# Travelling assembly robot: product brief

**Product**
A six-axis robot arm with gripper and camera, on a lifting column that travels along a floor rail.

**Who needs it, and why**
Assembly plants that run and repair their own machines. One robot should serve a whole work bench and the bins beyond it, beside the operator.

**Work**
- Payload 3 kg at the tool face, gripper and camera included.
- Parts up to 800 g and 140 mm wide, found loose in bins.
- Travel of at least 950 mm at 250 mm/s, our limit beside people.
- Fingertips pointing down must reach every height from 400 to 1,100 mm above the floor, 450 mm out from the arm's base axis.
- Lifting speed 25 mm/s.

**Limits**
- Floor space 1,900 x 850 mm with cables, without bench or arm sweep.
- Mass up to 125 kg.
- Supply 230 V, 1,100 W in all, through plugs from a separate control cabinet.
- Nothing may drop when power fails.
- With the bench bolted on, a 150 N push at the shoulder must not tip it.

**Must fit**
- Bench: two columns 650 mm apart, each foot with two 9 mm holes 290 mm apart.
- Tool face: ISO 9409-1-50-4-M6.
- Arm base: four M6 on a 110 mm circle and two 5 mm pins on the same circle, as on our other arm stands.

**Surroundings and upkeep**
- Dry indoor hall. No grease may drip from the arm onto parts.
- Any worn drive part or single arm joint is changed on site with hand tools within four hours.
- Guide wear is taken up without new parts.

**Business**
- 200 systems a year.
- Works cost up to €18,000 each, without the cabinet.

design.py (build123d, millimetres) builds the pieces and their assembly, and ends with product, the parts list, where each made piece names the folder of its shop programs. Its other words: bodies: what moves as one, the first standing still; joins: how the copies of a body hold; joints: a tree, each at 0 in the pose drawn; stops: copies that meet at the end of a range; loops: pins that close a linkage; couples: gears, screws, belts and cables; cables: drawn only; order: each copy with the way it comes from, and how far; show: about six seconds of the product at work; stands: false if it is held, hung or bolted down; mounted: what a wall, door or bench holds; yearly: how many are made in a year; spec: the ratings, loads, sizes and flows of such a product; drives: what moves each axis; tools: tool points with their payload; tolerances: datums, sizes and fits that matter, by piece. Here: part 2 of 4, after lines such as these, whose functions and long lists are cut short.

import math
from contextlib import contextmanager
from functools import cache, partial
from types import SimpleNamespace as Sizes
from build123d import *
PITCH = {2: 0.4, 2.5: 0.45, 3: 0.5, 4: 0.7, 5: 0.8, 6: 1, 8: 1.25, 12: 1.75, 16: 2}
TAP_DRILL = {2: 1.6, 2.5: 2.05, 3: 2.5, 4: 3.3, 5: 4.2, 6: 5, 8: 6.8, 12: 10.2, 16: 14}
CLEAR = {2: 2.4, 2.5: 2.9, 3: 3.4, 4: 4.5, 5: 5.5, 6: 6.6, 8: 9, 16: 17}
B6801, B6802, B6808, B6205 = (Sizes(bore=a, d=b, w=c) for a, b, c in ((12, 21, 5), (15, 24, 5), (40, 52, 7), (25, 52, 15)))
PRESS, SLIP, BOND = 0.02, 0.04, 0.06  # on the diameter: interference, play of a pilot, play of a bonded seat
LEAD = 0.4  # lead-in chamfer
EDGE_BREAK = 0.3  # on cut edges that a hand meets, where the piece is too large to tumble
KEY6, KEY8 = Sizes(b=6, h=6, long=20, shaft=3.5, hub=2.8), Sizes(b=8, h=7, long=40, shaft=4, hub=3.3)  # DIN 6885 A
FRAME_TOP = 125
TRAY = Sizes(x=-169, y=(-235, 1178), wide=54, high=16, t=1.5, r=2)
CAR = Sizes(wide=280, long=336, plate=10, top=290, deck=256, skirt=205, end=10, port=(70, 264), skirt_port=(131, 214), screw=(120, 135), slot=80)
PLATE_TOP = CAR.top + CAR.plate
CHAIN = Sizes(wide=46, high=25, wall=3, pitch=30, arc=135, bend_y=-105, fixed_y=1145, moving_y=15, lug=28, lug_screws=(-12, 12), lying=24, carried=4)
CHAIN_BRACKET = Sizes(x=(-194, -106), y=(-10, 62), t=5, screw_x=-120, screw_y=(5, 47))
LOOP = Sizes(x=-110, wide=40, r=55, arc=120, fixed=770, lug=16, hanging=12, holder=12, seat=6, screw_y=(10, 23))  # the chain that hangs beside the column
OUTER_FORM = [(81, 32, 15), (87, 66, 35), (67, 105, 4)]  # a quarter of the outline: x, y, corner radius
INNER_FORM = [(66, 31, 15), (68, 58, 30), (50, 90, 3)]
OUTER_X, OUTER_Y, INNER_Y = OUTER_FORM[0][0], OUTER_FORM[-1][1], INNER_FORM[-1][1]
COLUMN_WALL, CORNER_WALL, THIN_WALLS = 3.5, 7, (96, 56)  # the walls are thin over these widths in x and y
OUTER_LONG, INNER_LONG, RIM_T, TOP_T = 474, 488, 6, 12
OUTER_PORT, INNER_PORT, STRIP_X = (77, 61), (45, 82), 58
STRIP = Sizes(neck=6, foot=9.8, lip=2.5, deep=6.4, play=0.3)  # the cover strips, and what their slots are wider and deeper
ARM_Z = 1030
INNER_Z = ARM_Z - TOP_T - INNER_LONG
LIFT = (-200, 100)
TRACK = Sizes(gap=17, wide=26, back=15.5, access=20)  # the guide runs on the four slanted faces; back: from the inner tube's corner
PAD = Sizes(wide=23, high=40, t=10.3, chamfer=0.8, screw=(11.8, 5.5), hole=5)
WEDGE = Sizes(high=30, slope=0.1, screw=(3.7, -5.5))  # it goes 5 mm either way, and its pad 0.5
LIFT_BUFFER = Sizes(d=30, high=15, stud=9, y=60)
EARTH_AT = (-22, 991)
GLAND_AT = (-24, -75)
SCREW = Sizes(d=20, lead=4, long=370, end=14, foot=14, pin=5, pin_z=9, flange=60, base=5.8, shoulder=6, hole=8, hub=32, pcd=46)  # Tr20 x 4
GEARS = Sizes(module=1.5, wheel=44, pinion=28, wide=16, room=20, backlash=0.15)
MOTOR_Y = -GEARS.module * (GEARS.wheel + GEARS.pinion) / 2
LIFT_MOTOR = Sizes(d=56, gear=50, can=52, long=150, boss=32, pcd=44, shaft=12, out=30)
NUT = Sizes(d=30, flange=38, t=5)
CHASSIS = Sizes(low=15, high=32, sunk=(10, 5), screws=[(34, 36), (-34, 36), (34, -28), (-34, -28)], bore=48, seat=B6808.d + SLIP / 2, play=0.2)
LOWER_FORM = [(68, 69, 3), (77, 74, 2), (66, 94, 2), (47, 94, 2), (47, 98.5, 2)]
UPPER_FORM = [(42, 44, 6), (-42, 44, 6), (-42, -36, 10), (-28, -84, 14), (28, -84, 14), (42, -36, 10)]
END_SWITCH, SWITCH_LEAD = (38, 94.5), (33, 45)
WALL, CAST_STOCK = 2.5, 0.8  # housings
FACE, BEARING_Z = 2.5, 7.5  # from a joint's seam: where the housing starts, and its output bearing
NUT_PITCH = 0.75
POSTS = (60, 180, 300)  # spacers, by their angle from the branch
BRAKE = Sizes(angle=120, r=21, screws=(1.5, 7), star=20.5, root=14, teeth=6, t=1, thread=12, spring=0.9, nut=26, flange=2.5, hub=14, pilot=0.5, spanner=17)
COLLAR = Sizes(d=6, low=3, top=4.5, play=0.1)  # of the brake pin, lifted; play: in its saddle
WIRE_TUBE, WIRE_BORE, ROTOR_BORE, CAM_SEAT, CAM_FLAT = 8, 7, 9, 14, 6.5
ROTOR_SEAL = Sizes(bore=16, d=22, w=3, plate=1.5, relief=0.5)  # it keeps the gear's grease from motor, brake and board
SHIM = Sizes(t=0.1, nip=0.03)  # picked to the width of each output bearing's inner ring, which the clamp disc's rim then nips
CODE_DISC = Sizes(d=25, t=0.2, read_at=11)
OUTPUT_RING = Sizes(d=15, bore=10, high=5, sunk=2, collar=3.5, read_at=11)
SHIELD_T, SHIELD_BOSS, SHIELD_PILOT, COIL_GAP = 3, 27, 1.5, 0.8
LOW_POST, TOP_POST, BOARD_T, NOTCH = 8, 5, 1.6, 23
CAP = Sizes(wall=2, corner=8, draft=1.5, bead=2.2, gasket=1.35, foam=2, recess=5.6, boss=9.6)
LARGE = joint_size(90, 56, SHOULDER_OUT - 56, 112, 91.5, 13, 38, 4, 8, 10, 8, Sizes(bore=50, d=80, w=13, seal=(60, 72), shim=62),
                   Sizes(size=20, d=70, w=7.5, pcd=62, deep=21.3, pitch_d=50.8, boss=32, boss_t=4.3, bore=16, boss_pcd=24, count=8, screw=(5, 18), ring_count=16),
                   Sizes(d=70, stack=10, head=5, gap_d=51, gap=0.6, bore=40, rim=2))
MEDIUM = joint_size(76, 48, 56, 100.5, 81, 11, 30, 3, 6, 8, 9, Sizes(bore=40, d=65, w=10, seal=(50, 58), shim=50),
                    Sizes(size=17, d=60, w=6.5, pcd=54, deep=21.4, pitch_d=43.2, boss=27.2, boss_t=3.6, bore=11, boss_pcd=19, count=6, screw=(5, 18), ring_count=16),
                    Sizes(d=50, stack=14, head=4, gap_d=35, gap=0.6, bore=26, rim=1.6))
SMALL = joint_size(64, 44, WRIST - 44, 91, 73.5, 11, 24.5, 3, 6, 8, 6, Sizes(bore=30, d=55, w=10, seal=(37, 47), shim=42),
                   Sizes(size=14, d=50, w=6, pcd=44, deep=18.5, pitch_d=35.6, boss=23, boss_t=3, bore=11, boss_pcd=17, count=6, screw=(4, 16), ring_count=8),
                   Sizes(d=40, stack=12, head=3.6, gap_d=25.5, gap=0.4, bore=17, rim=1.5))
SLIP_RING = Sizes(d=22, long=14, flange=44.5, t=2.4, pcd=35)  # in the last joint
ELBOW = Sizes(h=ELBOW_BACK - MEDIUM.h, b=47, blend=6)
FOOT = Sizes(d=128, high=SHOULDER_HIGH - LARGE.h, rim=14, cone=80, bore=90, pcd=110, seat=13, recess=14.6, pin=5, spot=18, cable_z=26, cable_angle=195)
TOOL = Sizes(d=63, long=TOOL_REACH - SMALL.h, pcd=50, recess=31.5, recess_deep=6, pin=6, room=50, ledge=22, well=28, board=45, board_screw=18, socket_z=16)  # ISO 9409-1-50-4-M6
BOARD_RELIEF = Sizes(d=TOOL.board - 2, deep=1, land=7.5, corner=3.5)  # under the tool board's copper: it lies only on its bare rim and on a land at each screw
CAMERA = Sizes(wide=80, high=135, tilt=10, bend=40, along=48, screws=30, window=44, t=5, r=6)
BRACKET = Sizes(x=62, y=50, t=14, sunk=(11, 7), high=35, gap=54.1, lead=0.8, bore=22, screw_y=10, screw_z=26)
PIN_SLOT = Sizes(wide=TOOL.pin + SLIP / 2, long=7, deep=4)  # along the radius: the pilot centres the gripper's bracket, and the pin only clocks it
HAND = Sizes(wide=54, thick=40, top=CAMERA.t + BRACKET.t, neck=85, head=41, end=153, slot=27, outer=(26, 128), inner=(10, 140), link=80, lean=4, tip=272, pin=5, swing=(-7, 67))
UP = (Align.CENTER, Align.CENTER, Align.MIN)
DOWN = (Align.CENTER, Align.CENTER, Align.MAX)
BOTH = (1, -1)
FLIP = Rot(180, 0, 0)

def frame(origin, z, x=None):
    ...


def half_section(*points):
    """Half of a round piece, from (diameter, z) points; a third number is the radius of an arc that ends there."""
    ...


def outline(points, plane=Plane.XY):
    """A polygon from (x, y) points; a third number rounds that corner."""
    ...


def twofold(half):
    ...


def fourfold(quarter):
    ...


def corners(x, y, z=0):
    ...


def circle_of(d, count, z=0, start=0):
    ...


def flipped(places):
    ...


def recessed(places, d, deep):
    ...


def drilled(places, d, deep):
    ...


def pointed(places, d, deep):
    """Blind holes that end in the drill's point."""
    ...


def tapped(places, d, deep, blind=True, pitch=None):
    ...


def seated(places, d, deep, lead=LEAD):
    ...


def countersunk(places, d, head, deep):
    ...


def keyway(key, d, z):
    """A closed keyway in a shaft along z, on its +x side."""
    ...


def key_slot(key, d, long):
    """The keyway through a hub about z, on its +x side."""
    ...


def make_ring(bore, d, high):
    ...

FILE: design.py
def make_foot_plate():
    with BuildPart() as plate:
        with BuildSketch():
            RectangleRounded(CAR.wide, CAR.long, 2)
        extrude(amount=CAR.plate)
        chamfer(plate.edges().filter_by(Plane.XY), EDGE_BREAK)
        countersunk(corners(*CAR.screw, CAR.plate), CLEAR[8], 2.24 * 8, CAR.plate)
        countersunk(flipped(corners(*OUTER_PORT)), CLEAR[6], 2.24 * 6, CAR.plate)
        tapped(circle_of(SCREW.pcd, 4, CAR.plate, 45), 5, CAR.plate, blind=False)
        drilled([at * Pos(TRACK.gap / 2 - 1, 0, CAR.plate) for at in TRACKS], TRACK.access, CAR.plate)  # the lower wedges are set through these
        tapped([Pos(CHAIN_BRACKET.screw_x, y, CAR.plate) for y in CHAIN_BRACKET.screw_y], 6, CAR.plate, blind=False)
        tapped([Pos(0, i * LIFT_BUFFER.y, CAR.plate) for i in BOTH], 8, CAR.plate, blind=False)
    return plate.part


CHAIN_LUG_Y = CHAIN.moving_y + CHAIN.lug - 10


def make_chain_bracket():
    (x0, x1), (y0, y1), t = CHAIN_BRACKET.x, CHAIN_BRACKET.y, CHAIN_BRACKET.t
    with BuildPart() as plate:
        extrude(outline([(x0, y0, 4), (x1, y0, 4), (x1, y1, 4), (x0, y1, 4)]), amount=t)
        drilled([Pos(CHAIN_BRACKET.screw_x, y, t) for y in CHAIN_BRACKET.screw_y], CLEAR[6], t)
        tapped([Pos(TRAY.x + x, CHAIN_LUG_Y, t) for x in CHAIN.lug_screws], 5, t, blind=False)
    return plate.part


CHAIN_LOW, CHAIN_HIGH = FRAME_TOP + TRAY.t + CHAIN.high / 2, PLATE_TOP + CHAIN_BRACKET.t + CHAIN.high / 2
CHAIN.r = (CHAIN_HIGH - CHAIN_LOW) / 2


def cut_link_gaps(places):
    """Between two links; each place has y toward the inside of the bend."""
    with Locations(*[at * Pos(0, CHAIN.high / 2) for at in places]):
        Box(5, 18, CHAIN.wide, mode=Mode.SUBTRACT)
    with Locations(*[at * Pos(0, -CHAIN.high / 2) for at in places]):
        Box(1.5, 3, CHAIN.wide, mode=Mode.SUBTRACT)


def make_chain_end(c, links, screw_at, screw, inside):
    """The links that always lie straight, along -x from the lug, which may lie inside the bend. Those that roll off are drawn with the cables"""
    long, back = links * CHAIN.pitch, (Align.MAX, Align.CENTER, Align.CENTER)
    with BuildPart() as chain:
        Box(long, CHAIN.high, c.wide, align=back)
        Box(long, CHAIN.high - 2 * CHAIN.wall, c.wide - 2 * CHAIN.wall, align=back, mode=Mode.SUBTRACT)
        if links > 1:
            cut_link_gaps([Location((-k * CHAIN.pitch, 0), 180 * inside) for k in range(1, links)])
        with Locations((0, -CHAIN.high / 2)):
            Box(c.lug, CHAIN.wall, c.wide, align=(Align.MIN, Align.MIN, Align.CENTER))
        with Locations(*[(c.lug, 0, z) for z in (-5, 0, 5)]):
            Box(6, CHAIN.high, 2, align=back, mode=Mode.SUBTRACT)  # the comb that the cables are tied to
        drilled([frame((screw_at, 0, z), (0, 1, 0)) for z in (CHAIN.lug_screws if inside else [0])], CLEAR[screw], CHAIN.high)
    return chain.part


def make_chain_bend(c):
    count = round(math.pi * c.r / CHAIN.pitch)
    with BuildPart() as chain:
        with BuildSketch(Plane.YZ):
            with Locations((c.r, 0)):
                Rectangle(CHAIN.high, c.wide)
                Rectangle(CHAIN.high - 2 * CHAIN.wall, c.wide - 2 * CHAIN.wall, mode=Mode.SUBTRACT)
        revolve(axis=Axis.Z, revolution_arc=c.arc)
        cut_link_gaps([Rot(0, 0, -180 * k / count) * Pos(0, -c.r) for k in range(3, count)])
    return chain.part


LOOP_Z = ARM_Z - LOOP.lug - LOOP.hanging * CHAIN.pitch
LOOP_ENDS = {"Lower": Sizes(wall=OUTER_X, side=1, z=LOOP.fixed, links=1, body="carriage"), "Upper": Sizes(wall=INNER_FORM[1][0], side=-1, z=ARM_Z, links=LOOP.hanging, body="column")}


def holder_screws(end, top, out=0):
    return [frame((-end.wall - out, end.side * y, top - LOOP.holder / 2), (-1, 0, 0)) for y in LOOP.screw_y]


def lug_screws(end, top):
    return [frame((LOOP.x + x, end.side * (LOOP.r - CHAIN.high / 2), top - LOOP.holder / 2), (0, end.side, 0)) for x in CHAIN.lug_screws]


def make_chain_holder(end):
    """An angle between the column and a lug of its chain, with its top at z = 0"""
    wall, tip, lug, root = -end.wall, LOOP.x - LOOP.wide / 2, LOOP.r - CHAIN.high / 2, 30
    form = [(wall, 4), (wall, root), (wall - 4, lug), (tip, lug, 2), (tip, root, 2), (wall - LOOP.seat, root, 2), (wall - LOOP.seat, 4, 2)]
    with BuildPart() as holder:
        extrude(outline([(x, end.side * y, *r) for x, y, *r in form]), amount=-LOOP.holder)
        drilled(holder_screws(end, 0, LOOP.seat), CLEAR[4], LOOP.seat)
        tapped(lug_screws(end, 0), 5, lug - root, blind=False)
    return holder.part


# ---------------------------------------------------------------- Column
STRIPS = [Location((i * STRIP_X, j * OUTER_Y), 90 - 90 * j) for i in BOTH for j in BOTH]
GROMMET_D, GROMMETS = 6, [frame((i * SWITCH_LEAD[0], INNER_Y, SWITCH_LEAD[1]), (0, 1, 0)) for i in BOTH]  # for the end switches' leads
TRACK_ANGLE = math.degrees(math.atan2(INNER_FORM[1][0] - INNER_FORM[2][0], INNER_FORM[2][1] - INNER_FORM[1][1]))
TRACKS = [Rot(0, 0, turn) * Location((INNER_FORM[2][0], i * INNER_Y), i * TRACK_ANGLE) * Pos(0, -i * TRACK.back) for turn in (0, 180) for i in BOTH]  # on the inner tube, x outward
# A pad's frame lies on the plate that carries it: x crosses the gap from its wedge's back to its sliding face, and y leads away from the plate.
LOWER_PADS = [at * Rot(90, 0, 0) for at in TRACKS]
UPPER_PADS = [at * Pos(TRACK.gap, 0) * Rot(0, 0, 180) for at in LOWER_PADS]


def guide_screws(piece, pads=(Pos(),), y=0):
    return [at * frame((piece.screw[0], y, piece.screw[1]), (0, -1, 0)) for at in pads]


def strip_section(play=0):
    foot, neck = (STRIP.foot + play) / 2, (STRIP.neck + play) / 2
    return outline(twofold([(foot, -STRIP.deep - play), (foot, -STRIP.lip), (neck, -STRIP.lip), (neck, play)]))


STRIP_SLOT = strip_section(STRIP.play)


def thin_room(skin):
    with BuildSketch(mode=Mode.PRIVATE) as room:
        add(skin)
        offset(amount=-COLUMN_WALL)
        with Locations(*corners(*[wide / 2 + 50 for wide in THIN_WALLS])):
            Rectangle(100, 100, mode=Mode.SUBTRACT)
    return room.sketch


def tube_section(form, port, outer=False):
    skin = outline(fourfold(form))
    room = thin_room(skin)
    with BuildSketch(mode=Mode.PRIVATE) as section:
        add(skin)
        offset(amount=-CORNER_WALL, mode=Mode.SUBTRACT)
        add(room, mode=Mode.SUBTRACT)
        with Locations(*corners(*port)):
            Circle(6.5)
            Circle(TAP_DRILL[6] / 2, mode=Mode.SUBTRACT)
        if outer:
            with Locations(*STRIPS):
                RectangleRounded(20, 19, 2)
                add(STRIP_SLOT, mode=Mode.SUBTRACT)
            with Locations(*TRACKS):
                RectangleRounded(2 * TRACK.gap, TRACK.wide, 1, mode=Mode.SUBTRACT)
            add(skin, mode=Mode.INTERSECT)
    return section.sketch


def make_outer_tube():
    with BuildPart() as tube:
        extrude(tube_section(OUTER_FORM, OUTER_PORT, outer=True), amount=OUTER_LONG)
        tapped(corners(*OUTER_PORT, OUTER_LONG) + flipped(corners(*OUTER_PORT)), 6, 22, blind=False)
        tapped(holder_screws(LOOP_ENDS["Lower"], LOOP.fixed - PLATE_TOP), 4, COLUMN_WALL, blind=False)
    return tube.part


def make_inner_tube():
    with BuildPart() as tube:
        extrude(tube_section(INNER_FORM, INNER_PORT), amount=INNER_LONG)
        tapped(corners(*INNER_PORT, INNER_LONG) + flipped(corners(*INNER_PORT)), 6, 22, blind=False)
        tapped([frame((EARTH_AT[0], -INNER_Y, EARTH_AT[1] - INNER_Z), (0, -1, 0))], 5, COLUMN_WALL, blind=False)
        drilled(GROMMETS, GROMMET_D, COLUMN_WALL)
    return tube.part


def make_grommet():
    with BuildPart() as grommet:
        revolve(half_section((3, 1), (8.5, 1), (8.5, 0), (GROMMET_D, 0), (GROMMET_D, -COLUMN_WALL), (7, -COLUMN_WALL), (5, -COLUMN_WALL - 2), (3, -COLUMN_WALL - 2)), Axis.Z)
    return grommet.part


def make_slot_strip():
    with BuildPart() as strip:
        extrude(strip_section(), amount=OUTER_LONG)
    return strip.part


def make_column_rim():
    inner = outline(fourfold(INNER_FORM))
    with BuildPart() as rim:
        extrude(outline(fourfold(OUTER_FORM)), amount=RIM_T)
        with BuildSketch():
            add(inner)
            offset(amount=1)
        extrude(amount=RIM_T, mode=Mode.SUBTRACT)
        countersunk(corners(*OUTER_PORT, RIM_T), CLEAR[6], 2.24 * 6, RIM_T)
        drilled(guide_screws(WEDGE, UPPER_PADS, -RIM_T), CLEAR[4], RIM_T)
        drilled(guide_screws(PAD, UPPER_PADS, -RIM_T), PAD.hole, RIM_T)
    return rim.part


WEDGE_AT = (PAD.high - WEDGE.high) / 2


def taper(y):
    """A point of the face between pad and wedge."""
    return TRACK.gap - PAD.t + WEDGE.slope * y, y


def pad_section():
    face, c = TRACK.gap, PAD.chamfer
    return outline([taper(0), (face - c, 0), (face, c), (face, PAD.high - c), (face - c, PAD.high), taper(PAD.high)])


def make_slide_pad():
    with BuildPart() as pad:
        extrude(pad_section(), amount=PAD.wide / 2, both=True)
        tapped(guide_screws(PAD), 4, 12)
    return pad.part


def wedge_section():
    return outline([(0, WEDGE_AT), taper(WEDGE_AT), taper(WEDGE_AT + WEDGE.high), (PAD.chamfer, WEDGE_AT + WEDGE.high), (0, WEDGE_AT + WEDGE.high - PAD.chamfer)])


def make_pad_wedge():
    """Its screw draws it toward the plate until the pad presses with 200 N; the pad's own screw is tightened after that. Wear is taken up the same way."""
    with BuildPart() as wedge:
        extrude(wedge_section(), amount=PAD.wide / 2, both=True)
        tapped(guide_screws(WEDGE, y=WEDGE_AT), 4, 16)
    return wedge.part


FOOT_BOLTS = circle_of(FOOT.pcd, 4, 0, 45)
FOOT_PINS = circle_of(FOOT.pcd, 2, 0, 90)


def make_top_plate():
    top = Pos(0, 0, TOP_T)
    with BuildPart() as plate:
        extrude(outline(fourfold(INNER_FORM[1:])), amount=TOP_T)
        chamfer(plate.edges().group_by(Axis.Z)[-1], LEAD)
        countersunk(corners(*INNER_PORT, TOP_T), CLEAR[6], 2.24 * 6, TOP_T)
        tapped([top * at for at in FOOT_BOLTS], 6, TOP_T, blind=False)
        drilled([top * at for at in FOOT_PINS], FOOT.pin, TOP_T)
        tapped([Pos(*GLAND_AT, TOP_T)], 20, TOP_T, blind=False, pitch=1.5)
        tapped(holder_screws(LOOP_ENDS["Upper"], TOP_T), 4, 8)
    return plate.part


def make_lower_chassis():
    """It hangs under the inner tube, whose end lies at z = 0."""
    with BuildPart() as half:
        extrude(outline(fourfold(LOWER_FORM)), amount=-CHASSIS.low)
        seated([Pos()], CHASSIS.seat, B6808.w + CHASSIS.play)  # the load rests on the upper bearing, and this one floats
        Hole(CHASSIS.bore / 2)
        drilled(corners(*INNER_PORT), CLEAR[6], CHASSIS.low)
        drilled(flipped(guide_screws(WEDGE, LOWER_PADS)), CLEAR[4], CHASSIS.low)
        drilled(flipped(guide_screws(PAD, LOWER_PADS)), PAD.hole, CHASSIS.low)
        tapped([Pos(*p) for p in CHASSIS.screws], 6, CHASSIS.low, blind=False)
        tapped([Pos(i * END_SWITCH[0], END_SWITCH[1]) for i in BOTH], 3, 8)
        drilled(CHASSIS_PINS, 5, CHASSIS.low)
    return half.part


CHASSIS_PINS = [Pos(22, 39), Pos(-33, -41)]
MOTOR_SCREWS = [Pos(0, MOTOR_Y, GEARS.room) * at * FLIP for at in circle_of(LIFT_MOTOR.pcd, 4, 0, 45)]


def gear_room():
    with BuildSketch(mode=Mode.PRIVATE) as room:
        Circle(GEARS.module * (GEARS.wheel / 2 + 2))
        with Locations((0, MOTOR_Y)):
            Circle(LIFT_MOTOR.pcd / 2 + 5.5)
    return room.sketch


def make_upper_chassis():
    top = Pos(0, 0, CHASSIS.high)
    with BuildPart() as half:
        extrude(outline(UPPER_FORM), amount=CHASSIS.high)
        extrude(gear_room(), amount=GEARS.room, mode=Mode.SUBTRACT)
        seated([Pos(0, 0, GEARS.room) * FLIP], CHASSIS.seat, B6808.w)
        Hole(CHASSIS.bore / 2)
        recessed([top * Pos(0, MOTOR_Y)], LIFT_MOTOR.boss, CHASSIS.high)
        drilled(MOTOR_SCREWS, CLEAR[5], CHASSIS.high - GEARS.room)
        recessed(MOTOR_SCREWS, *CHASSIS.sunk)
        drilled([top * Pos(*p) for p in CHASSIS.screws], CLEAR[6], CHASSIS.high)
        pointed(flipped(CHASSIS_PINS), 5.1, 10)
    return half.part


def tip_diameter(teeth):
    return GEARS.module * (teeth + 2)


def tooth_gaps(teeth, z):
    """The gaps between involute teeth of 20 degrees, with a tooth on +x."""
    m, pressure = GEARS.module, math.radians(20)
    pitch_r = m * teeth / 2
    base, root, over = pitch_r * math.cos(pressure), pitch_r - 1.25 * m, pitch_r + 1.1 * m

    def flank(r, side):
        roll = math.acos(min(base / r, 1))
        turn = side * ((math.pi * m / 2 + GEARS.backlash) / (2 * pitch_r) - math.tan(pressure) + pressure + math.tan(roll) - roll)
        return r * math.cos(turn), r * math.sin(turn)

    start = max(base, root)
    with BuildSketch(mode=Mode.PRIVATE) as gap:
        with BuildLine():
            for side in BOTH:
                ThreePointArc(*[flank(r, side) for r in (start, pitch_r, over)])
            Line(flank(over, -1), flank(over, 1))
            Polyline(*dict.fromkeys([flank(start, 1), flank(root, 1), flank(root, -1), flank(start, -1)]))
        make_face()
    return [at * gap.sketch.face() for at in circle_of(0, teeth, z, 180 / teeth)]


def make_nut_gear():
    hub, tip, low, top, rim = B6808.bore + PRESS / 2, tip_diameter(GEARS.wheel), -B6808.w, GEARS.room + B6808.w, (GEARS.room - GEARS.wide) / 2
    half = [(NUT.d, low + LEAD), (NUT.d + 2 * LEAD, low), (hub - 2 * LEAD, low), (hub, low + LEAD), (hub, 0), (43.5, 0), (43.5, rim), (tip, rim)]
    with BuildPart() as gear:
        revolve(half_section(*half, *[(d, GEARS.room - z) for d, z in half[::-1]]), Axis.Z)
        extrude(tooth_gaps(GEARS.wheel, rim), amount=GEARS.wide, dir=(0, 0, 1), mode=Mode.SUBTRACT)
        key_slot(KEY6, NUT.d, top)
    return gear.part


PINION_KEY = Sizes(b=4, hub=1.8)


def make_pinion():
    bore, tip = LIFT_MOTOR.shaft, tip_diameter(GEARS.pinion)
    with BuildPart() as pinion:
        revolve(half_section((bore, 0), (tip, 0), (tip, GEARS.wide), (bore + 2 * LEAD, GEARS.wide), (bore, GEARS.wide - LEAD)), Axis.Z)
        extrude(tooth_gaps(GEARS.pinion, 0), amount=GEARS.wide, dir=(0, 0, 1), mode=Mode.SUBTRACT)
        key_slot(PINION_KEY, LIFT_MOTOR.shaft, GEARS.wide)
    return pinion.part


def make_lift_motor():
    m = LIFT_MOTOR
    with BuildPart() as motor:
        revolve(half_section((m.shaft + 0.1, -4), (m.boss, -4), (m.boss, 0), (m.d, 0), (m.d, m.gear), (m.can, m.gear), (m.can, m.long - 12), (40, m.long - 12), (40, m.long), (0, m.long), (0, 20), (m.shaft + 0.1, 20)), Axis.Z)
        tapped(flipped(circle_of(m.pcd, 4, 0, 45)), 5, 11, blind=False)
    return motor.part


def make_lift_motor_shaft():
    with BuildPart() as shaft:
        with Locations((0, 0, 20)):
            Cylinder((LIFT_MOTOR.shaft - SLIP) / 2, 20 + LIFT_MOTOR.out, align=DOWN)
        with Locations((LIFT_MOTOR.shaft / 2 - 0.5, 0, 8 - LIFT_MOTOR.out)):
            Box(PINION_KEY.b, PINION_KEY.b, 14)
    return shaft.part


def make_lead_screw():
    with BuildPart() as screw:
        revolve(half_section((0, 1), (SCREW.end - SLIP, 1), (SCREW.end - SLIP, SCREW.foot), (SCREW.d, SCREW.foot), (SCREW.d, SCREW.long - 2), (SCREW.d - 4, SCREW.long), (0, SCREW.long)), Axis.Z)
        drilled([SCREW_PIN], SCREW.pin, SCREW.hub)
        drilled([STOP_PIN], SCREW.pin - PRESS, SCREW.hub)
    return screw.part


SCREW_PIN = frame((SCREW.hub / 2, 0, SCREW.pin_z), (1, 0, 0))
STOP_PIN = frame((NUT.d / 2 - 1, 0, INNER_Z - PLATE_TOP + LIFT[1] + GEARS.room + B6808.w + SCREW.pin / 2), (1, 0, 0))  # the nut meets it at the top of the stroke


def make_lead_nut():
    low, top, d = -B6808.w, GEARS.room + B6808.w, NUT.d - SLIP
    with BuildPart() as nut:
        revolve(half_section((SCREW.d + 0.1, low - NUT.t), (NUT.flange, low - NUT.t), (NUT.flange, low), (d, low), (d, top), (SCREW.d + 0.1, top)), Axis.Z)
        keyway(KEY6, NUT.d, GEARS.room / 2)
    return nut.part


def make_screw_foot():
    """It floats 1 mm each way under the heads of four shoulder screws, which take its torque, so the screw lines up with its nut."""
    with BuildPart() as foot:
        revolve(half_section((SCREW.end, 0), (SCREW.flange, 0), (SCREW.flange, SCREW.base - LEAD), (SCREW.flange - 2 * LEAD, SCREW.base), (SCREW.hub, SCREW.base), (SCREW.hub, SCREW.foot - LEAD),
                             (SCREW.hub - 2 * LEAD, SCREW.foot), (SCREW.end + 2 * LEAD, SCREW.foot), (SCREW.end, SCREW.foot - LEAD)), Axis.Z)
        drilled(circle_of(SCREW.pcd, 4, SCREW.base, 45), SCREW.hole, SCREW.base)
        drilled([SCREW_PIN], SCREW.pin, SCREW.hub)
    return foot.part


def make_end_switch():
    with BuildPart() as switch:
        Box(14, 8, 6, align=UP)
        Hole(CLEAR[3] / 2)
    return switch.part


# ---------------------------------------------------------------- Seams of the arm
# A seam's frame lies on its face, with z pointing out of the socket. The spigot is held by radial screws, which a rubber band hides.
def seam_holes(s, d):
    return [Rot(0, 0, (k + 0.5) * 360 / s.count) * frame((d / 2, 0, -s.band / 2), (1, 0, 0)) for k in range(s.count)]


def socket_lip(s, z=0):
    """From the bore over the face to the end of the band's seat."""
    return [(s.spigot, z - LEAD), (s.spigot + 2 * LEAD, z), (s.seat_d, z), (s.seat_d, z - s.band)]


def drill_socket(s, at):
    countersunk([at * hole for hole in seam_holes(s, s.seat_d)], CLEAR[s.screw], s.head + 0.4, 6)


def cut_socket(s, at):
    axis = Axis(at.position, Plane(at).z_dir)
    revolve(at * half_section((0, -s.band - 0.5), (s.spigot, -s.band - 0.5), *socket_lip(s), (s.d + 12, -s.band), (s.d + 12, 15), (0, 15)), axis, mode=Mode.SUBTRACT)
    drill_socket(s, at)


def tap_spigot(s, at, blind=False):
    tapped([at * hole for hole in seam_holes(s, s.spigot)], s.screw, 2 * s.screw, blind)


def branch(h, b):
    return frame((b, 0, h), (1, 0, 0), (0, 0, 1))


def rim_plane(s, lift=0):
    """The slanted seam between housing and cap, highest over the branch."""
    return Plane(Pos(0, 0, s.rim) * Rot(0, -s.slant, 0)).offset(lift)


def posts(s, z):
    return [Rot(0, 0, a) * Pos(s.post, 0, z) for a in POSTS]


def spline_screws(s, z):
    return circle_of(s.gear.pcd, s.gear.ring_count, z, 180 / s.gear.ring_count)


def cup_screws(s, z):
    return circle_of(s.gear.boss_pcd, s.gear.count, z)


# ---------------------------------------------------------------- Joint pieces, each in its joint's frame
@cache
def tee(d, neck, h, b, blend):
    """Barrel and branch, blended, with all three ends left long."""
    with BuildPart(mode=Mode.PRIVATE) as skin:
        with Locations((0, 0, h)):
            Cylinder(d / 2, d + 40, rotation=(0, 0, 180))
        with BuildSketch(Plane(origin=(0, 0, h), x_dir=(0, 0, -1), z_dir=(1, 0, 0))):
            Circle(neck / 2)
        extrude(amount=b + 10)
        fillet(skin.edges().filter_by(GeomType.BSPLINE), blend)
    return skin.part


def housing_bore(s):
    """The turned inside, from the output end to the cap end."""
    ledge, relief = s.motor.d - 2 * s.motor.rim + 1, BEARING_Z - 1
    waist = [(s.gear.pitch_d + 4, s.wall), (s.gear.pitch_d + 4, s.coil - 1), (ledge, s.coil - 1)] if s.motor.d > s.gear.pcd else [(ledge, s.wall)]
    return [(s.thread, FACE), (s.thread, relief), (s.thread + 0.2, relief), (s.thread + 0.2, relief + 1.3), (s.bearing.d, relief + 1.3), (s.bearing.d, s.bearing_top), (s.gear.d + 0.8, s.bearing_top),
            (s.gear.d + 0.8, s.spline), (s.gear.d, s.spline + 1), (s.gear.d, s.wall), *waist, (ledge, s.stack), (s.motor.d + BOND, s.stack), (s.motor.d + BOND, s.shield - LEAD),
            (s.motor.d + BOND + 2 * LEAD, s.shield), (s.d - 2 * WALL, s.shield), (s.d - 2 * WALL, s.top)]


def housing_pockets(s):
    """Cast pockets between the ribs that carry the stator's seat."""
    with BuildPart(mode=Mode.PRIVATE) as pockets:
        with BuildSketch(Plane.XY.offset(s.pocket)) as plan:
            Circle(s.d / 2 - WALL - 0.8)
            Circle(s.motor.d / 2 + WALL, mode=Mode.SUBTRACT)
            for angle in range(30, 360, 30):
                Rectangle(s.d, 7 if angle in POSTS else WALL, rotation=angle, align=(Align.MIN, Align.CENTER), mode=Mode.SUBTRACT)
            fillet(plan.vertices(), 1.5)
        extrude(amount=s.shield + 2 * CAST_STOCK - s.pocket)
    return pockets.part


def wire_window(s):
    inner = max(s.motor.d + 1, s.gear.pcd) / 2 + WALL
    with BuildPart(mode=Mode.PRIVATE) as window:
        with BuildSketch(Plane.YZ.offset(inner)):
            with Locations((0, s.shield - 1)):
                RectangleRounded(12, s.shield - s.spline_top - 3, 3, align=(Align.CENTER, Align.MAX))
        extrude(amount=s.d / 2 + 0.5 - inner)
    return window.part


def branch_room(s):
    with BuildPart(mode=Mode.PRIVATE) as room:
        with Locations(branch(s.h, 0)):
            Cylinder(s.spigot / 2 - 0.8, s.b + 15, align=UP)
        Cylinder(s.d / 2, 2 * s.top, rotation=(0, 0, 180), mode=Mode.SUBTRACT)
        with Locations((0.35 * s.d, 0, 0)):
            Box(s.d, s.d, 2 * s.top, align=(Align.MAX, Align.CENTER, Align.CENTER), mode=Mode.SUBTRACT)
    return room.part


def make_housing(s):
    skin, room, pockets, window = tee(s.d, s.neck, s.h, s.b, s.blend), branch_room(s), housing_pockets(s), wire_window(s)
    with BuildPart() as housing:
        add(skin)
        split(bisect_by=Plane.XY.offset(FACE))
        split(bisect_by=rim_plane(s), keep=Keep.BOTTOM)
        add(room, mode=Mode.SUBTRACT)
        revolve(half_section((0, FACE), *housing_bore(s), (0, s.top)), Axis.Z, mode=Mode.SUBTRACT)
        add(pockets, mode=Mode.SUBTRACT)
        add(window, mode=Mode.SUBTRACT)
        cut_socket(s, branch(s.h, s.b))
        through = s.motor.d > s.gear.pcd
        tapped(flipped(spline_screws(s, s.wall)), 3, 7 if through else 7.5, blind=not through)
        tapped(posts(s, s.shield), 2.5, 6)
    return housing.part


SLIP_RING_SCREWS = flipped(circle_of(SLIP_RING.pcd, 3, -SMALL.band))


def make_output_flange(s):
    """It slides into the output bearing, whose preload a press fit would raise. The cup's screws clamp the inner ring between its shoulder and the clamp disc."""
    spigot, journal, end, floor = s.spigot - SLIP, s.journal, s.bearing_top - 2, s.floor
    with BuildPart() as flange:
        revolve(half_section((s.recess + (2 if s is SMALL else 12), -s.band), (spigot - 2 * LEAD, -s.band), (spigot, LEAD - s.band), (spigot, 0), (s.neck, 0), (s.neck, 1.5), (s.seal[0], 1.5), (s.seal[0], BEARING_Z - 0.8), (s.seal[0] - 0.8, BEARING_Z),
                             (journal, BEARING_Z), (journal, end - LEAD), (journal - 2 * LEAD, end), (WIRE_TUBE + 1, end), (WIRE_TUBE + 1, floor), (s.recess, floor), (s.recess, 0)), Axis.Z)
        drilled(cup_screws(s, end), CLEAR[s.gear.screw[0]], end - floor)
        tap_spigot(s, Pos(), blind=True)
        if s is SMALL:
            tapped(SLIP_RING_SCREWS, 3, 6.5)
    return flange.part


def make_ring_nut(s):
    with BuildPart() as nut:
        revolve(half_section((s.seal[1] + 2 * LEAD, FACE), (s.thread - 1, FACE), (s.thread, FACE + 0.5), (s.thread, BEARING_Z - 0.5), (s.thread - 1, BEARING_Z), (s.seal[1], BEARING_Z), (s.seal[1], FACE + LEAD)), Axis.Z)
        pointed(flipped(circle_of((s.seal[1] + s.thread) / 2, 4, FACE, 45)), 2, 3)  # for a pin spanner
    return nut.part


def make_clamp_disc(s):
    pilot, low, rim = s.bearing.bore - SLIP, s.bearing_top - 2, s.bearing_top + SHIM.t - SHIM.nip
    with BuildPart() as disc:
        revolve(half_section((s.gear.bore, low), (pilot - 2 * LEAD, low), (pilot, low + LEAD), (pilot, rim), (s.seal[0], rim), (s.seal[0], s.cup - 0.8), (s.gear.boss, s.cup - 0.8), (s.gear.boss, s.cup),
                             (s.gear.bore + 2 * LEAD, s.cup), (s.gear.bore, s.cup - LEAD)), Axis.Z)
        drilled(cup_screws(s, s.cup), CLEAR[s.gear.screw[0]], s.cup - low)
    return disc.part


def make_cup_ring(s):
    """The nut inside the gear's cup; it carries the wire tube, and the rotor's front bearing slides into it."""
    seat, pilot, low, top, d = B6801.d + SLIP / 2, s.gear.bore - SLIP / 2, s.bearing_top - 1.5, s.nose + B6801.w, max(s.gear.boss, B6801.d + 4)
    with BuildPart() as ring:
        revolve(half_section((WIRE_TUBE + 0.1, low), (pilot - 2 * LEAD, low), (pilot, low + LEAD), (pilot, s.ring), (d - 2 * LEAD, s.ring), (d, s.ring + LEAD), (d, top), (seat + 2 * LEAD, top), (seat, top - LEAD),
                             (seat, s.nose), (B6801.d - 2.6, s.nose), (B6801.d - 2.6, s.nose - 0.5), (WIRE_TUBE + 0.1, s.nose - 0.5)), Axis.Z)
        screw, long = s.gear.screw
        tapped(flipped(cup_screws(s, s.ring)), screw, round(s.floor + long - s.ring + 2 * PITCH[screw], 1))
    return ring.part


def make_wire_tube(s):
    long = round(s.hub + OUTPUT_RING.high + OUTPUT_RING.collar - s.sleeve)
    with BuildPart() as tube:
        Cylinder(WIRE_TUBE / 2, long, align=UP)
        Hole(WIRE_BORE / 2)
        countersunk([Pos(0, 0, long), FLIP], WIRE_BORE, WIRE_BORE + 0.5, 1)  # so that its mouths don't chafe the wires
    return tube.part


HUB_COLLAR = OUTPUT_RING.d - 1
HUB_SCREW = frame((-HUB_COLLAR / 2, 0, OUTPUT_RING.high + OUTPUT_RING.collar / 2), (-1, 0, 0))


def make_magnet_hub():
    """It carries the output's magnet ring. A set screw holds it on the wire tube, so the joint comes apart without breaking a bond."""
    bore, seat, top = WIRE_TUBE + 0.1, OUTPUT_RING.bore - BOND, OUTPUT_RING.high + OUTPUT_RING.collar
    with BuildPart() as hub:
        revolve(half_section((bore + 0.6, 0), (seat - 0.6, 0), (seat, 0.3), (seat, OUTPUT_RING.high), (HUB_COLLAR, OUTPUT_RING.high), (HUB_COLLAR, top), (bore, top), (bore, 0.3)), Axis.Z)
        tapped([HUB_SCREW], 2, 3.5, blind=False)
    return hub.part


def make_seal_plate(s):
    """It lies between the circular spline and the housing, and shuts the gear's grease in."""
    d, room, low = s.gear.d - SLIP, s.gear.pitch_d + 3, s.spline_top + ROTOR_SEAL.relief
    seat, boss, lip = low + ROTOR_SEAL.w, ROTOR_SEAL.d + 3, ROTOR_SEAL.d - 2
    with BuildPart() as plate:
        revolve(half_section((ROTOR_SEAL.d + 2 * LEAD, low), (room, low), (room, s.spline_top), (d, s.spline_top), (d, s.wall - LEAD), (d - 2 * LEAD, s.wall), (boss, s.wall), (boss, seat + 0.5), (lip, seat + 0.5),
                             (lip, seat), (ROTOR_SEAL.d, seat), (ROTOR_SEAL.d, low + LEAD)), Axis.Z)
        drilled(spline_screws(s, s.wall), CLEAR[3], ROTOR_SEAL.plate)
    return plate.part


def make_rotor_shaft(s):
    nose, cam, seat, rear = B6801.bore + PRESS / 2, CAM_SEAT + PRESS, s.motor.bore - BOND, B6802.bore + PRESS / 2
    neck, land, collar, bearing, end = min(17, seat), ROTOR_SEAL.bore, s.magnet - 0.8, s.rear, s.rotor_top
    hub_top = s.magnet + s.motor.stack + 2
    with BuildPart() as shaft:
        revolve(half_section((ROTOR_BORE, s.nose), (nose - 2 * LEAD, s.nose), (nose, s.nose + LEAD), (nose, s.nose + B6801.w), (cam - 0.6, s.nose + B6801.w), (cam, s.nose + B6801.w + 0.6), (cam, s.spline_top - 0.3),
                             (land - 0.6, s.spline_top - 0.3), (land, s.spline_top + 0.4), (land, collar), (s.motor.bore + 2, collar), (s.motor.bore + 2, s.magnet), (seat, s.magnet), (seat, hub_top), (neck, hub_top), (neck, bearing),
                             (rear, bearing), (rear, s.star - 0.6), (rear - 0.6, s.star), (BRAKE.thread, s.star), (BRAKE.thread, end - LEAD), (BRAKE.thread - 2 * LEAD, end), (ROTOR_BORE, end)), Axis.Z)
        with Locations((CAM_FLAT, 0, s.spline_top - 0.3)):  # the flat that drives the wave generator
            Box(1, CAM_SEAT, s.spline_top - s.nose, align=(Align.MIN, Align.CENTER, Align.MAX), mode=Mode.SUBTRACT)
    return shaft.part


def lead_radius(s):
    return s.motor.d / 2 - s.motor.rim - 1


def coil_room(s):
    return s.motor.d - 2 * s.motor.rim + 1.2


def make_end_shield(s):
    z, low, top, pilot = s.shield, s.shield - SHIELD_PILOT, s.shield + SHIELD_T, s.motor.d + BOND - SLIP
    with BuildPart() as shield:
        revolve(half_section((B6802.d + 2 * LEAD, s.rear), (SHIELD_BOSS, s.rear), (SHIELD_BOSS, low), (pilot - 2 * LEAD, low), (pilot, low + LEAD), (pilot, z), (2 * s.post + 7, z), (2 * s.post + 7, top), (B6802.d + 4, top),
                             (B6802.d + 4, top + 1), (B6802.d - 4, top + 1), (B6802.d - 4, top), (B6802.d + SLIP, top), (B6802.d + SLIP, s.rear + LEAD)), Axis.Z)
        with BuildSketch(Plane.XY.offset(low)):
            Circle(coil_room(s) / 2)
            Circle(SHIELD_BOSS / 2, mode=Mode.SUBTRACT)
        extrude(amount=SHIELD_PILOT, mode=Mode.SUBTRACT)  # room for the winding
        with BuildSketch(Plane.XY.offset(top)):
            with Locations((lead_radius(s) - 1.5, 0)):
                RectangleRounded(s.d, NOTCH, 3.5, align=(Align.MIN, Align.CENTER))
        extrude(amount=low - top, mode=Mode.SUBTRACT)
        drilled(posts(s, top), CLEAR[2.5], SHIELD_T)
        tapped([brake_place(s) * at for at in solenoid_screws(0)], 2, top - low, blind=False)
    return shield.part


def brake_place(s):
    return Rot(0, 0, BRAKE.angle) * Pos(BRAKE.r, 0, s.shield + SHIELD_T)


def solenoid_screws(z):
    return [Pos(BRAKE.screws[0], i * BRAKE.screws[1], z) for i in BOTH]


ROTOR_THREAD = 3.8


def make_brake_nut():
    """It sets the spring on the star, and carries the rotor's code disc. It isn't magnetic, as the output's magnet ring lies next to it."""
    hub, top = BRAKE.hub - BOND, BRAKE.flange + BRAKE.pilot
    with BuildPart() as nut:
        revolve(half_section((0, 0), (BRAKE.nut, 0), (BRAKE.nut, BRAKE.flange), (hub, BRAKE.flange), (hub, top - 0.2), (hub - 0.4, top), (0, top)), Axis.Z)
        tapped([Pos(0, 0, top)], BRAKE.thread, top, blind=False, pitch=NUT_PITCH)
        drilled(circle_of(BRAKE.spanner, 2, BRAKE.flange), 2, BRAKE.flange)  # for a pin spanner
    return nut.part


def make_code_disc():
    with BuildPart() as disc:
        Cylinder(CODE_DISC.d / 2, CODE_DISC.t, align=UP)
        Hole(BRAKE.hub / 2)
        drilled(circle_of(BRAKE.spanner, 2, CODE_DISC.t), 2.2, CODE_DISC.t)
    return disc.part


def make_disc_spring(t):
    with BuildPart() as spring:
        revolve(half_section((12.2, 0), (25, BRAKE.spring - t), (25, BRAKE.spring), (12.2, t)), Axis.Z)
    return spring.part


def make_brake_star():
    with BuildPart() as star:
        with BuildSketch():
            Circle(BRAKE.root)
            with PolarLocations(BRAKE.star, BRAKE.teeth, 180 / BRAKE.teeth):
                RectangleRounded(9, 4, 1.2, align=(Align.MAX, Align.CENTER))
            Circle(BRAKE.thread / 2 + 0.1, mode=Mode.SUBTRACT)
        extrude(amount=BRAKE.t)
    return star.part

def make_drive_board(s):
    with BuildPart() as board:
        with BuildSketch():
            Circle(s.post + 3.5)
            Circle(OUTPUT_RING.d / 2 + 0.5, mode=Mode.SUBTRACT)  # it lifts off over the output's magnet ring
            for at, wide in ((Pos(s.notch, 0), NOTCH), (Rot(0, 0, BRAKE.angle) * Pos(BRAKE.r - 6, 0), 11)):
                with Locations(at):
                    RectangleRounded(s.d, wide, 1, align=(Align.MIN, Align.CENTER), mode=Mode.SUBTRACT)
        extrude(amount=BOARD_T)
        drilled(posts(s, BOARD_T), 2.7, BOARD_T)
    return board.part


def make_board_plate():
    with BuildPart() as plate:
        with BuildSketch():
            Circle(12)
            with Locations(*[Rot(0, 0, a) * Pos(LARGE.post / 2, 0) for a in POSTS]):
                SlotCenterToCenter(LARGE.post, 7)
            Circle(HUB_COLLAR / 2 + 1, mode=Mode.SUBTRACT)
        extrude(amount=1)
        drilled(posts(LARGE, 1), CLEAR[2.5], 1)
    return plate.part


def cap_dome(s, inset=0):
    """The cap's outside, or with an inset its inside, left long below the rim."""
    low, slope = s.rim - s.d / 4, math.tan(math.radians(CAP.draft))
    r = s.d / 2 - inset
    with BuildPart(mode=Mode.PRIVATE) as dome:
        revolve(outline([(0, low), (r + (s.rim - low) * slope, low), (r - (s.top - inset - s.rim) * slope, s.top - inset, CAP.corner - inset - s.plate), (0, s.top - inset)], Plane.XZ), Axis.Z)
    return dome.part


def cap_outside(s):
    with BuildPart(mode=Mode.PRIVATE) as outside:
        with BuildSketch(rim_plane(s, CAP.gasket)):
            Ellipse((s.d / 2 + 0.8) / math.cos(math.radians(s.slant)), s.d / 2 + 0.8)
        with BuildSketch(Plane(Pos(0, 0, CAP.bead) * rim_plane(s, CAP.gasket).location)):
            Ellipse((s.d / 2 + 0.5) / math.cos(math.radians(s.slant)), s.d / 2 + 0.5)
        loft()  # the bead round the rim
        add(cap_dome(s))
        with Locations(*posts(s, s.cap_seat + CAP.wall)):
            Cone(CAP.recess / 2 - 0.2, CAP.recess / 2, s.top - s.cap_seat, align=UP, mode=Mode.SUBTRACT)
    return outside.part


def cap_inside(s):
    with BuildPart(mode=Mode.PRIVATE) as inside:
        add(cap_dome(s, CAP.wall))
        with Locations(*posts(s, s.cap_seat)):
            Cone(CAP.boss / 2 - 0.2, CAP.boss / 2, s.top - s.cap_seat, align=UP, mode=Mode.SUBTRACT)
            Cylinder(CLEAR[2.5] / 2, CAP.wall, align=UP)
    return inside.part


def make_cap(s):
    outside, inside = cap_outside(s), cap_inside(s)
    with BuildPart() as cap:
        add(outside)
        add(inside, mode=Mode.SUBTRACT)
        split(bisect_by=rim_plane(s, CAP.gasket))
    return cap.part


def make_gasket(s):
    """Drawn at its free thickness: the cap squeezes it by a third."""
    stretch = 1 / math.cos(math.radians(s.slant))
    with BuildPart() as gasket:
        with BuildSketch():
            Ellipse((s.d / 2 + 0.4) * stretch, s.d / 2 + 0.4)
            Ellipse((s.d / 2 - WALL) * stretch, s.d / 2 - WALL, mode=Mode.SUBTRACT)
        extrude(amount=CAP.foam)
    return gasket.part


def make_band(s):
    """Drawn unstretched: it is smaller than its seat."""
    return make_ring(s.d - 3, s.d + 1, s.band)


def make_circular_spline(s):
    with BuildPart() as ring:
        Cylinder(s.gear.d / 2, s.gear.w, align=UP)
        chamfer(ring.edges().filter_by(GeomType.CIRCLE), 0.5)
        Hole(s.gear.pitch_d / 2 + 0.05)  # the fine teeth are drawn smooth
        drilled(spline_screws(s, s.gear.w), 3.5, s.gear.w)
    return ring.part


def make_flexspline(s):
    g, d = s.gear, s.gear.pitch_d - 0.2
    with BuildPart() as cup:
        revolve(half_section((g.bore, 0), (g.boss, 0), (g.boss, 0.3), (d - 4.4, 0.3), (d - 0.4, 2.3, -2), (d - 0.4, g.deep - 0.5), (d, g.deep), (d, g.deep + g.w), (d - 1.6, g.deep + g.w), (d - 1.6, 2.3),
                             (d - 4.4, 0.9, 1.4), (g.boss, 0.9), (g.boss, g.boss_t), (g.bore, g.boss_t)), Axis.Z)
        drilled(cup_screws(s, g.boss_t), CLEAR[g.screw[0]], g.boss_t)
    return cup.part


def make_wave_generator(s):
    d, high = s.gear.pitch_d - 1.9, s.gear.w - 0.3
    with BuildPart() as cam:  # its oval, a few tenths, isn't drawn
        revolve(half_section((0, 0), (d, 0), (d, high), (0.92 * d, high), (0.92 * d, high - 1.5), (0.8 * d, high - 1.5), (0.8 * d, high), (0, high)), Axis.Z)
        with BuildSketch():
            Circle(CAM_SEAT / 2)
            with Locations((CAM_FLAT, 0)):
                Rectangle(2, CAM_SEAT, align=(Align.MIN, Align.CENTER), mode=Mode.SUBTRACT)
        extrude(amount=high, mode=Mode.SUBTRACT)
    return cam.part


def make_roller_ring(b, outer):
    """One ring of a crossed roller bearing; the rollers are drawn as a ridge on the inner one"""
    mid, vee, c = (b.bore + b.d) / 2 + (0.1 if outer else -0.1), 0.27 * b.w, b.w / 2
    seat, edge = (b.d, b.d - 1) if outer else (b.bore, b.bore + 1)
    with BuildPart() as ring:
        revolve(half_section((mid, 0), (edge, 0), (seat, 0.5), (seat, b.w - 0.5), (edge, b.w), (mid, b.w), (mid, c + vee), (mid + 2 * vee, c), (mid, c - vee)), Axis.Z)
    return ring.part


def make_lip_seal(bore, d, w):
    """Its open side, at z = w, faces the grease."""
    with BuildPart() as seal:
        revolve(half_section((bore + 1.5, 0), (d, 0), (d, w), (d - 2, w), (d - 2, 1), (bore + 3, 1), (bore + 2, w - 0.6), (bore, w - 0.8), (bore, w - 1.4)), Axis.Z)
    return seal.part


def make_stator(s):
    m = s.motor
    outer, inner = m.d - 2 * m.rim, m.gap_d + 2.6
    with BuildPart() as stator:
        revolve(half_section((m.gap_d, 0), (inner, 0), (inner, 1 - m.head), (inner + 2, -m.head), (outer - 2, -m.head), (outer, 1 - m.head), (outer, 0), (m.d - 0.8, 0), (m.d, 0.4), (m.d, m.stack), (outer, m.stack),
                             (outer, m.stack + m.head), (inner + 2, m.stack + m.head), (inner, m.stack + m.head - 1), (inner, m.stack), (m.gap_d, m.stack)), Axis.Z)
    return stator.part


def make_magnet_ring(s):
    return make_ring(s.motor.bore, s.motor.gap_d - 2 * s.motor.gap, s.motor.stack + 2)


def make_solenoid():
    with BuildPart() as solenoid:
        extrude(outline([(-2.5, -9.5, 1), (5, -9.5, 2), (5, 9.5, 2), (-2.5, 9.5, 1)]), amount=1)
        with Locations((4.5, 0, 0)):
            Box(1, 9, 8, align=UP)
        with Locations((0, 0, 7)):
            Box(10, 9, 10, align=UP)
        Box(5, 9, COLLAR.top, align=(Align.MIN, Align.CENTER, Align.MIN))  # the saddle behind the pin's collar takes the star's blow
        recessed([Pos(0, 0, COLLAR.top)], COLLAR.d + COLLAR.play, COLLAR.top - 1)
        drilled([Pos(0, 0, 15)], 2.6, 15)
        drilled(solenoid_screws(1), CLEAR[2], 1)
    return solenoid.part


def make_brake_pin():
    with BuildPart() as pin:  # without power its collar drops 2 mm, between the star's teeth; it is drawn lifted and has no joint
        revolve(half_section((0, COLLAR.low), (COLLAR.d, COLLAR.low), (COLLAR.d, COLLAR.top), (2.5, COLLAR.top), (2.5, 15), (0, 15)), Axis.Z)
    return pin.part


def make_slip_ring():
    r, seat = SLIP_RING, -SMALL.band
    with BuildPart() as capsule:
        revolve(half_section((0, seat - r.t), (r.flange, seat - r.t), (r.flange, seat), (r.d, seat), (r.d, seat + r.long), (6, seat + r.long), (6, SMALL.sleeve - 1), (0, SMALL.sleeve - 1)), Axis.Z)
        drilled(flipped(SLIP_RING_SCREWS), CLEAR[3], r.t)
    return capsule.part


# ---------------------------------------------------------------- Links
CONE_SLOPE = (FOOT.d - LARGE.d) / 2 / (FOOT.cone - FOOT.rim)
FOOT_GLAND = Rot(0, 0, FOOT.cable_angle) * frame((FOOT.d / 2 - (FOOT.cable_z - FOOT.rim) * CONE_SLOPE, 0, FOOT.cable_z), (1, 0, CONE_SLOPE), (0, 1, 0))
GLAND_SEAT = 1.2


def foot_recesses():
    with BuildSketch(Plane.XY.offset(FOOT.seat), mode=Mode.PRIVATE) as recesses:
        with Locations(*[at * Pos(6, 0) for at in FOOT_BOLTS]):
            SlotCenterToCenter(12, FOOT.recess)
    return recesses.sketch


def make_arm_foot():
    with BuildPart() as foot:
        revolve(half_section((FOOT.bore, 0), (FOOT.d - 1, 0), (FOOT.d, 0.5), (FOOT.d, FOOT.rim), (LARGE.d, FOOT.cone), (LARGE.d, FOOT.high - LARGE.band), *socket_lip(LARGE, FOOT.high)[::-1],
                             (LARGE.spigot, 74), (FOOT.bore, 52)), Axis.Z)
        drill_socket(LARGE, Pos(0, 0, FOOT.high))
        drilled(flipped(FOOT_BOLTS), CLEAR[6], FOOT.seat)
        extrude(foot_recesses(), amount=FOOT.cone - FOOT.seat, mode=Mode.SUBTRACT)
        pointed(flipped(FOOT_PINS), FOOT.pin + 0.1, 9)
        recessed([FOOT_GLAND], FOOT.spot, GLAND_SEAT)
        tapped([FOOT_GLAND], 12, 22, blind=False, pitch=1.5)
    return foot.part


def tube_ends(t):
    return [(t.ends[0], Pos()), (t.ends[1], Pos(0, 0, t.long) * FLIP)]


def make_link_tube(t):
    (a, b), (fa, fb), z = t.ends, t.flares, t.long
    mouth = max(a.spigot - 12, t.bore)
    with BuildPart() as tube:
        revolve(half_section((mouth, -a.band), (a.spigot - SLIP - 2 * LEAD, -a.band), (a.spigot - SLIP, LEAD - a.band), (a.spigot - SLIP, 0), (a.neck, 0), (a.neck, 2), (t.d, fa, flare_radius(a, t, fa)), (t.d, z - fb),
                             (b.neck, z - 2, flare_radius(b, t, fb)), (b.neck, z), (b.spigot - SLIP, z), (b.spigot - SLIP, z + b.band - LEAD), (b.spigot - SLIP - 2 * LEAD, z + b.band), (t.bore, z + b.band), (t.bore, 8), (mouth, 0)), Axis.Z)
        for s, at in tube_ends(t):
            tap_spigot(s, at)
    return tube.part


def flare_radius(s, t, long):
    rise = (s.neck - t.d) / 2
    return (rise**2 + (long - 2) ** 2) / (2 * rise)


@cache
def elbow_body(d, neck, blend):
    """A barrel that ends in a ball, and its branch; both open ends are left long."""
    with BuildPart(mode=Mode.PRIVATE) as body:
        revolve(half_section((0, -10), (-d, -10), (-d, ELBOW.h), (0, ELBOW.h + d / 2, d / 2)), Axis.Z)
        with BuildSketch(Plane(origin=(0, 0, ELBOW.h), x_dir=(0, 0, -1), z_dir=(1, 0, 0))):
            Circle(neck / 2)
        extrude(amount=ELBOW.b + 10)
        if blend:
            fillet(body.edges(Select.NEW), blend)
    return body.part


def make_elbow():
    skin, room = elbow_body(MEDIUM.d, SMALL.d, ELBOW.blend), elbow_body(MEDIUM.spigot - 1.6, SMALL.spigot - 1.6, 0)
    with BuildPart() as elbow:
        add(skin)
        add(room, mode=Mode.SUBTRACT)
        cut_socket(MEDIUM, FLIP)
        cut_socket(SMALL, branch(ELBOW.h, ELBOW.b))
    return elbow.part


TOOL_FACE = Pos(0, 0, -TOOL.long) * FLIP
TOOL_BOLTS, TOOL_PIN = circle_of(TOOL.pcd, 4, 0, 45), Pos(TOOL.pcd / 2, 0)
TOOL_SOCKET = frame((0, TOOL.d / 2, -TOOL.socket_z), (0, 1, 0))
TOOL_BOARD_SCREWS = circle_of(2 * TOOL.board_screw, 2)


def board_relief():
    with BuildSketch(mode=Mode.PRIVATE) as relief:
        Circle(BOARD_RELIEF.d / 2)
        with Locations(*TOOL_BOARD_SCREWS):
            Circle(BOARD_RELIEF.land / 2, mode=Mode.SUBTRACT)
        fillet(relief.vertices().sort_by_distance((0, 0, 0))[-4:], BOARD_RELIEF.corner)
    return relief.sketch


def make_tool_flange():
    """It hangs under its seam."""
    end, floor = -TOOL.long, -SMALL.band - 0.5
    with BuildPart() as flange:
        revolve(half_section(*socket_lip(SMALL)[::-1], (SMALL.spigot, floor), (TOOL.room, floor), (TOOL.room, -TOOL.ledge), (TOOL.well, -TOOL.ledge), (TOOL.well, -TOOL.ledge - 3), (0, -TOOL.ledge - 3), (0, end + TOOL.recess_deep), (TOOL.recess, end + TOOL.recess_deep),
                             (TOOL.recess, end + LEAD), (TOOL.recess + 2 * LEAD, end), (TOOL.d - 2, end), (TOOL.d, end + 1), (TOOL.d, -SMALL.band)), Axis.Z)
        extrude(Pos(0, 0, -TOOL.ledge) * board_relief(), -BOARD_RELIEF.deep, mode=Mode.SUBTRACT)
        drill_socket(SMALL, Pos())
        tapped([TOOL_FACE * at for at in TOOL_BOLTS], 6, 9.5)
        pointed([TOOL_FACE * TOOL_PIN], TOOL.pin, 7)
        tapped([Pos(0, 0, -TOOL.ledge) * at for at in TOOL_BOARD_SCREWS], 2.5, 5)
        tapped([TOOL_SOCKET], 8, 9, blind=False, pitch=1)
    return flange.part


def make_tool_board():
    with BuildPart() as board:
        Cylinder(TOOL.board / 2, BOARD_T, align=UP)
        drilled(flipped(TOOL_BOARD_SCREWS), 2.7, BOARD_T)
    return board.part


def make_tool_socket():
    with BuildPart() as socket:
        revolve(half_section((0, -6), (8, -6), (8, 0), (10, 0), (10, 12), (8, 13), (7, 22), (0, 22)), Axis.Z)
    return socket.part


# ---------------------------------------------------------------- Hand: z runs out from the tool face, the fingers open along x, the camera stands toward +y
CAMERA_BEND = Pos(0, CAMERA.bend, CAMERA.t + CAMERA.r) * Rot(CAMERA.tilt, 0, 0) * Pos(0, 0, -CAMERA.t - CAMERA.r)
CAMERA_SEAT = CAMERA_BEND * Pos(0, CAMERA.along, 0)
CAMERA_LEAF = [(-TOOL.d / 2, 0), (TOOL.d / 2, 0), (TOOL.d / 2, 4), (CAMERA.wide / 2, 10), (CAMERA.wide / 2, CAMERA.along + CAMERA.wide / 2, 6), (-CAMERA.wide / 2, CAMERA.along + CAMERA.wide / 2, 6),
               (-CAMERA.wide / 2, 10), (-TOOL.d / 2, 4)]


def camera_root():
    with BuildSketch(mode=Mode.PRIVATE) as root:
        Circle(TOOL.d / 2)
        Rectangle(TOOL.d, CAMERA.bend, align=(Align.CENTER, Align.MIN))
        with Locations(*TOOL_BOLTS):
            Circle(CLEAR[6] / 2, mode=Mode.SUBTRACT)
    return root.sketch


def camera_leaf():
    plate = outline(CAMERA_LEAF)
    with BuildSketch(mode=Mode.PRIVATE) as leaf:
        add(plate)
        with Locations((0, CAMERA.along)):
            RectangleRounded(CAMERA.window, CAMERA.window, 6, mode=Mode.SUBTRACT)
            with Locations(*corners(CAMERA.screws, CAMERA.screws)):
                Circle(CLEAR[4] / 2, mode=Mode.SUBTRACT)
    return leaf.sketch


def make_camera_bracket():
    bend = outline(twofold([(TOOL.d / 2, 0), (TOOL.d / 2, CAMERA.t)]), Plane.XZ.offset(-CAMERA.bend))
    with BuildPart() as bracket:
        extrude(camera_root(), amount=CAMERA.t)
        revolve(bend, Axis((0, CAMERA.bend, CAMERA.t + CAMERA.r), (1, 0, 0)), CAMERA.tilt)
        extrude(CAMERA_BEND * camera_leaf(), amount=CAMERA.t)
        recessed([FLIP], TOOL.recess, CAMERA.t)
        drilled([TOOL_PIN * FLIP], TOOL.pin, CAMERA.t)
    return bracket.part


def make_camera():
    with BuildPart() as camera:
        Box(CAMERA.wide, CAMERA.wide, CAMERA.high, align=DOWN)
        chamfer(camera.edges().filter_by(Axis.Z), 4)
        chamfer(camera.edges().group_by(Axis.Z)[0], 1)
        with Locations(*[(x, i * CAMERA.wide / 2, 0) for x in (-26, 26) for i in BOTH], *[(i * CAMERA.wide / 2, 26, 0) for i in BOTH]):
            Box(1.2, 1.2, CAMERA.high, align=DOWN, mode=Mode.SUBTRACT)  # seams of its case
        drilled([Pos()], 36, 3)  # lens
        tapped(corners(CAMERA.screws, CAMERA.screws), 4, 9, blind=False)
    return camera.part


CHEEK_SCREWS = [frame((i * BRACKET.x / 2, j * BRACKET.screw_y, BRACKET.screw_z), (i, 0, 0)) for i in BOTH for j in BOTH]


def pin_slot():
    with BuildSketch(mode=Mode.PRIVATE) as slot:
        with Locations(TOOL_PIN):
            SlotOverall(PIN_SLOT.long, PIN_SLOT.wide)
    return slot.sketch


def make_gripper_bracket():
    """The gripper stands on its floor, centred by its bore and clocked by its cheeks."""
    cheek, bolts = BRACKET.gap / 2, [Pos(0, 0, BRACKET.t) * at for at in TOOL_BOLTS]
    with BuildPart() as bracket:
        with BuildSketch():
            RectangleRounded(BRACKET.x, BRACKET.y, 3)
        extrude(amount=BRACKET.high)
        extrude(outline(twofold([(cheek, BRACKET.t), (cheek, BRACKET.high - BRACKET.lead), (cheek + BRACKET.lead, BRACKET.high)]), Plane.XZ), amount=BRACKET.y, both=True, mode=Mode.SUBTRACT)
        Cylinder((TOOL.recess - SLIP) / 2, CAMERA.t + 3, align=DOWN)
        chamfer(bracket.edges().group_by(Axis.Z)[0], LEAD)
        Hole(BRACKET.bore / 2)
        drilled(bolts, CLEAR[6], BRACKET.t)
        recessed(bolts, *BRACKET.sunk)
        extrude(pin_slot(), amount=PIN_SLOT.deep, mode=Mode.SUBTRACT)
        drilled(CHEEK_SCREWS, CLEAR[5], 5)
    return bracket.part


def make_gripper_body():
    neck = HAND.wide / 2
    side = outline(twofold([(neck, HAND.top, 3), (neck, HAND.neck, 30), (HAND.head, 108, 22), (HAND.head - 3, HAND.end, 14)]), Plane.XZ)
    with BuildPart() as body:
        extrude(side, amount=HAND.thick / 2, both=True)
        fillet([e for face in body.faces().filter_by(Axis.Y) for e in face.edges()], 2.5)
        with Locations((0, 0, HAND.outer[1] - 10)):
            Box(100, HAND.slot, 50, align=UP, mode=Mode.SUBTRACT)
        with Locations(*[frame((i * x, 0, z), (0, 1, 0)) for x, z in (HAND.outer, HAND.inner) for i in BOTH]):
            Cylinder(HAND.pin / 2, HAND.thick + 1)
        with Locations(frame((neck, -6, 72), (1, 0, 0))):
            Cylinder(4.5, 8, align=UP)  # its lead
        with Locations(frame((neck, 9, 72), (1, 0, 0))):
            Cylinder(4.5, 3, align=UP)  # socket for a second gripper
        drilled([frame((i * neck, -i * 10, 58), (i, 0, 0)) for i in BOTH] + [frame((neck, -6, 82), (1, 0, 0))], 4, 1.5)  # its case screws
        with Locations((0, 0, HAND.top)):
            Cylinder((BRACKET.bore - SLIP) / 2, 4, align=DOWN)  # its spigot
        chamfer(body.edges().group_by(Axis.Z)[0], LEAD)
        tapped([Pos(0, 0, CAMERA.t) * at for at in CHEEK_SCREWS], 5, 18, blind=False)
    return body.part


def make_finger_link(wide, thick):
    """It hangs along z from its pivot, and ends in a fork."""
    with BuildPart() as link:
        with BuildSketch(Plane.XZ):
            with Locations((0, HAND.link / 2)):
                SlotCenterToCenter(HAND.link, thick, rotation=90)
        extrude(amount=wide / 2, both=True)
        with Locations(frame((0, 0, 0), (0, 1, 0))):
            Cylinder(HAND.inner[0] - 0.4 if wide < 24 else thick / 2 - 1, HAND.slot - 0.1)  # the inner links' hubs are gear sectors, drawn smooth
        with Locations((0, 0, HAND.link - 11)):
            Box(20, 14.1, 20, align=UP, mode=Mode.SUBTRACT)
        drilled([frame((0, 15, z), (0, 1, 0)) for z in (0, HAND.link)], HAND.pin + 0.05, 30)
    return link.part
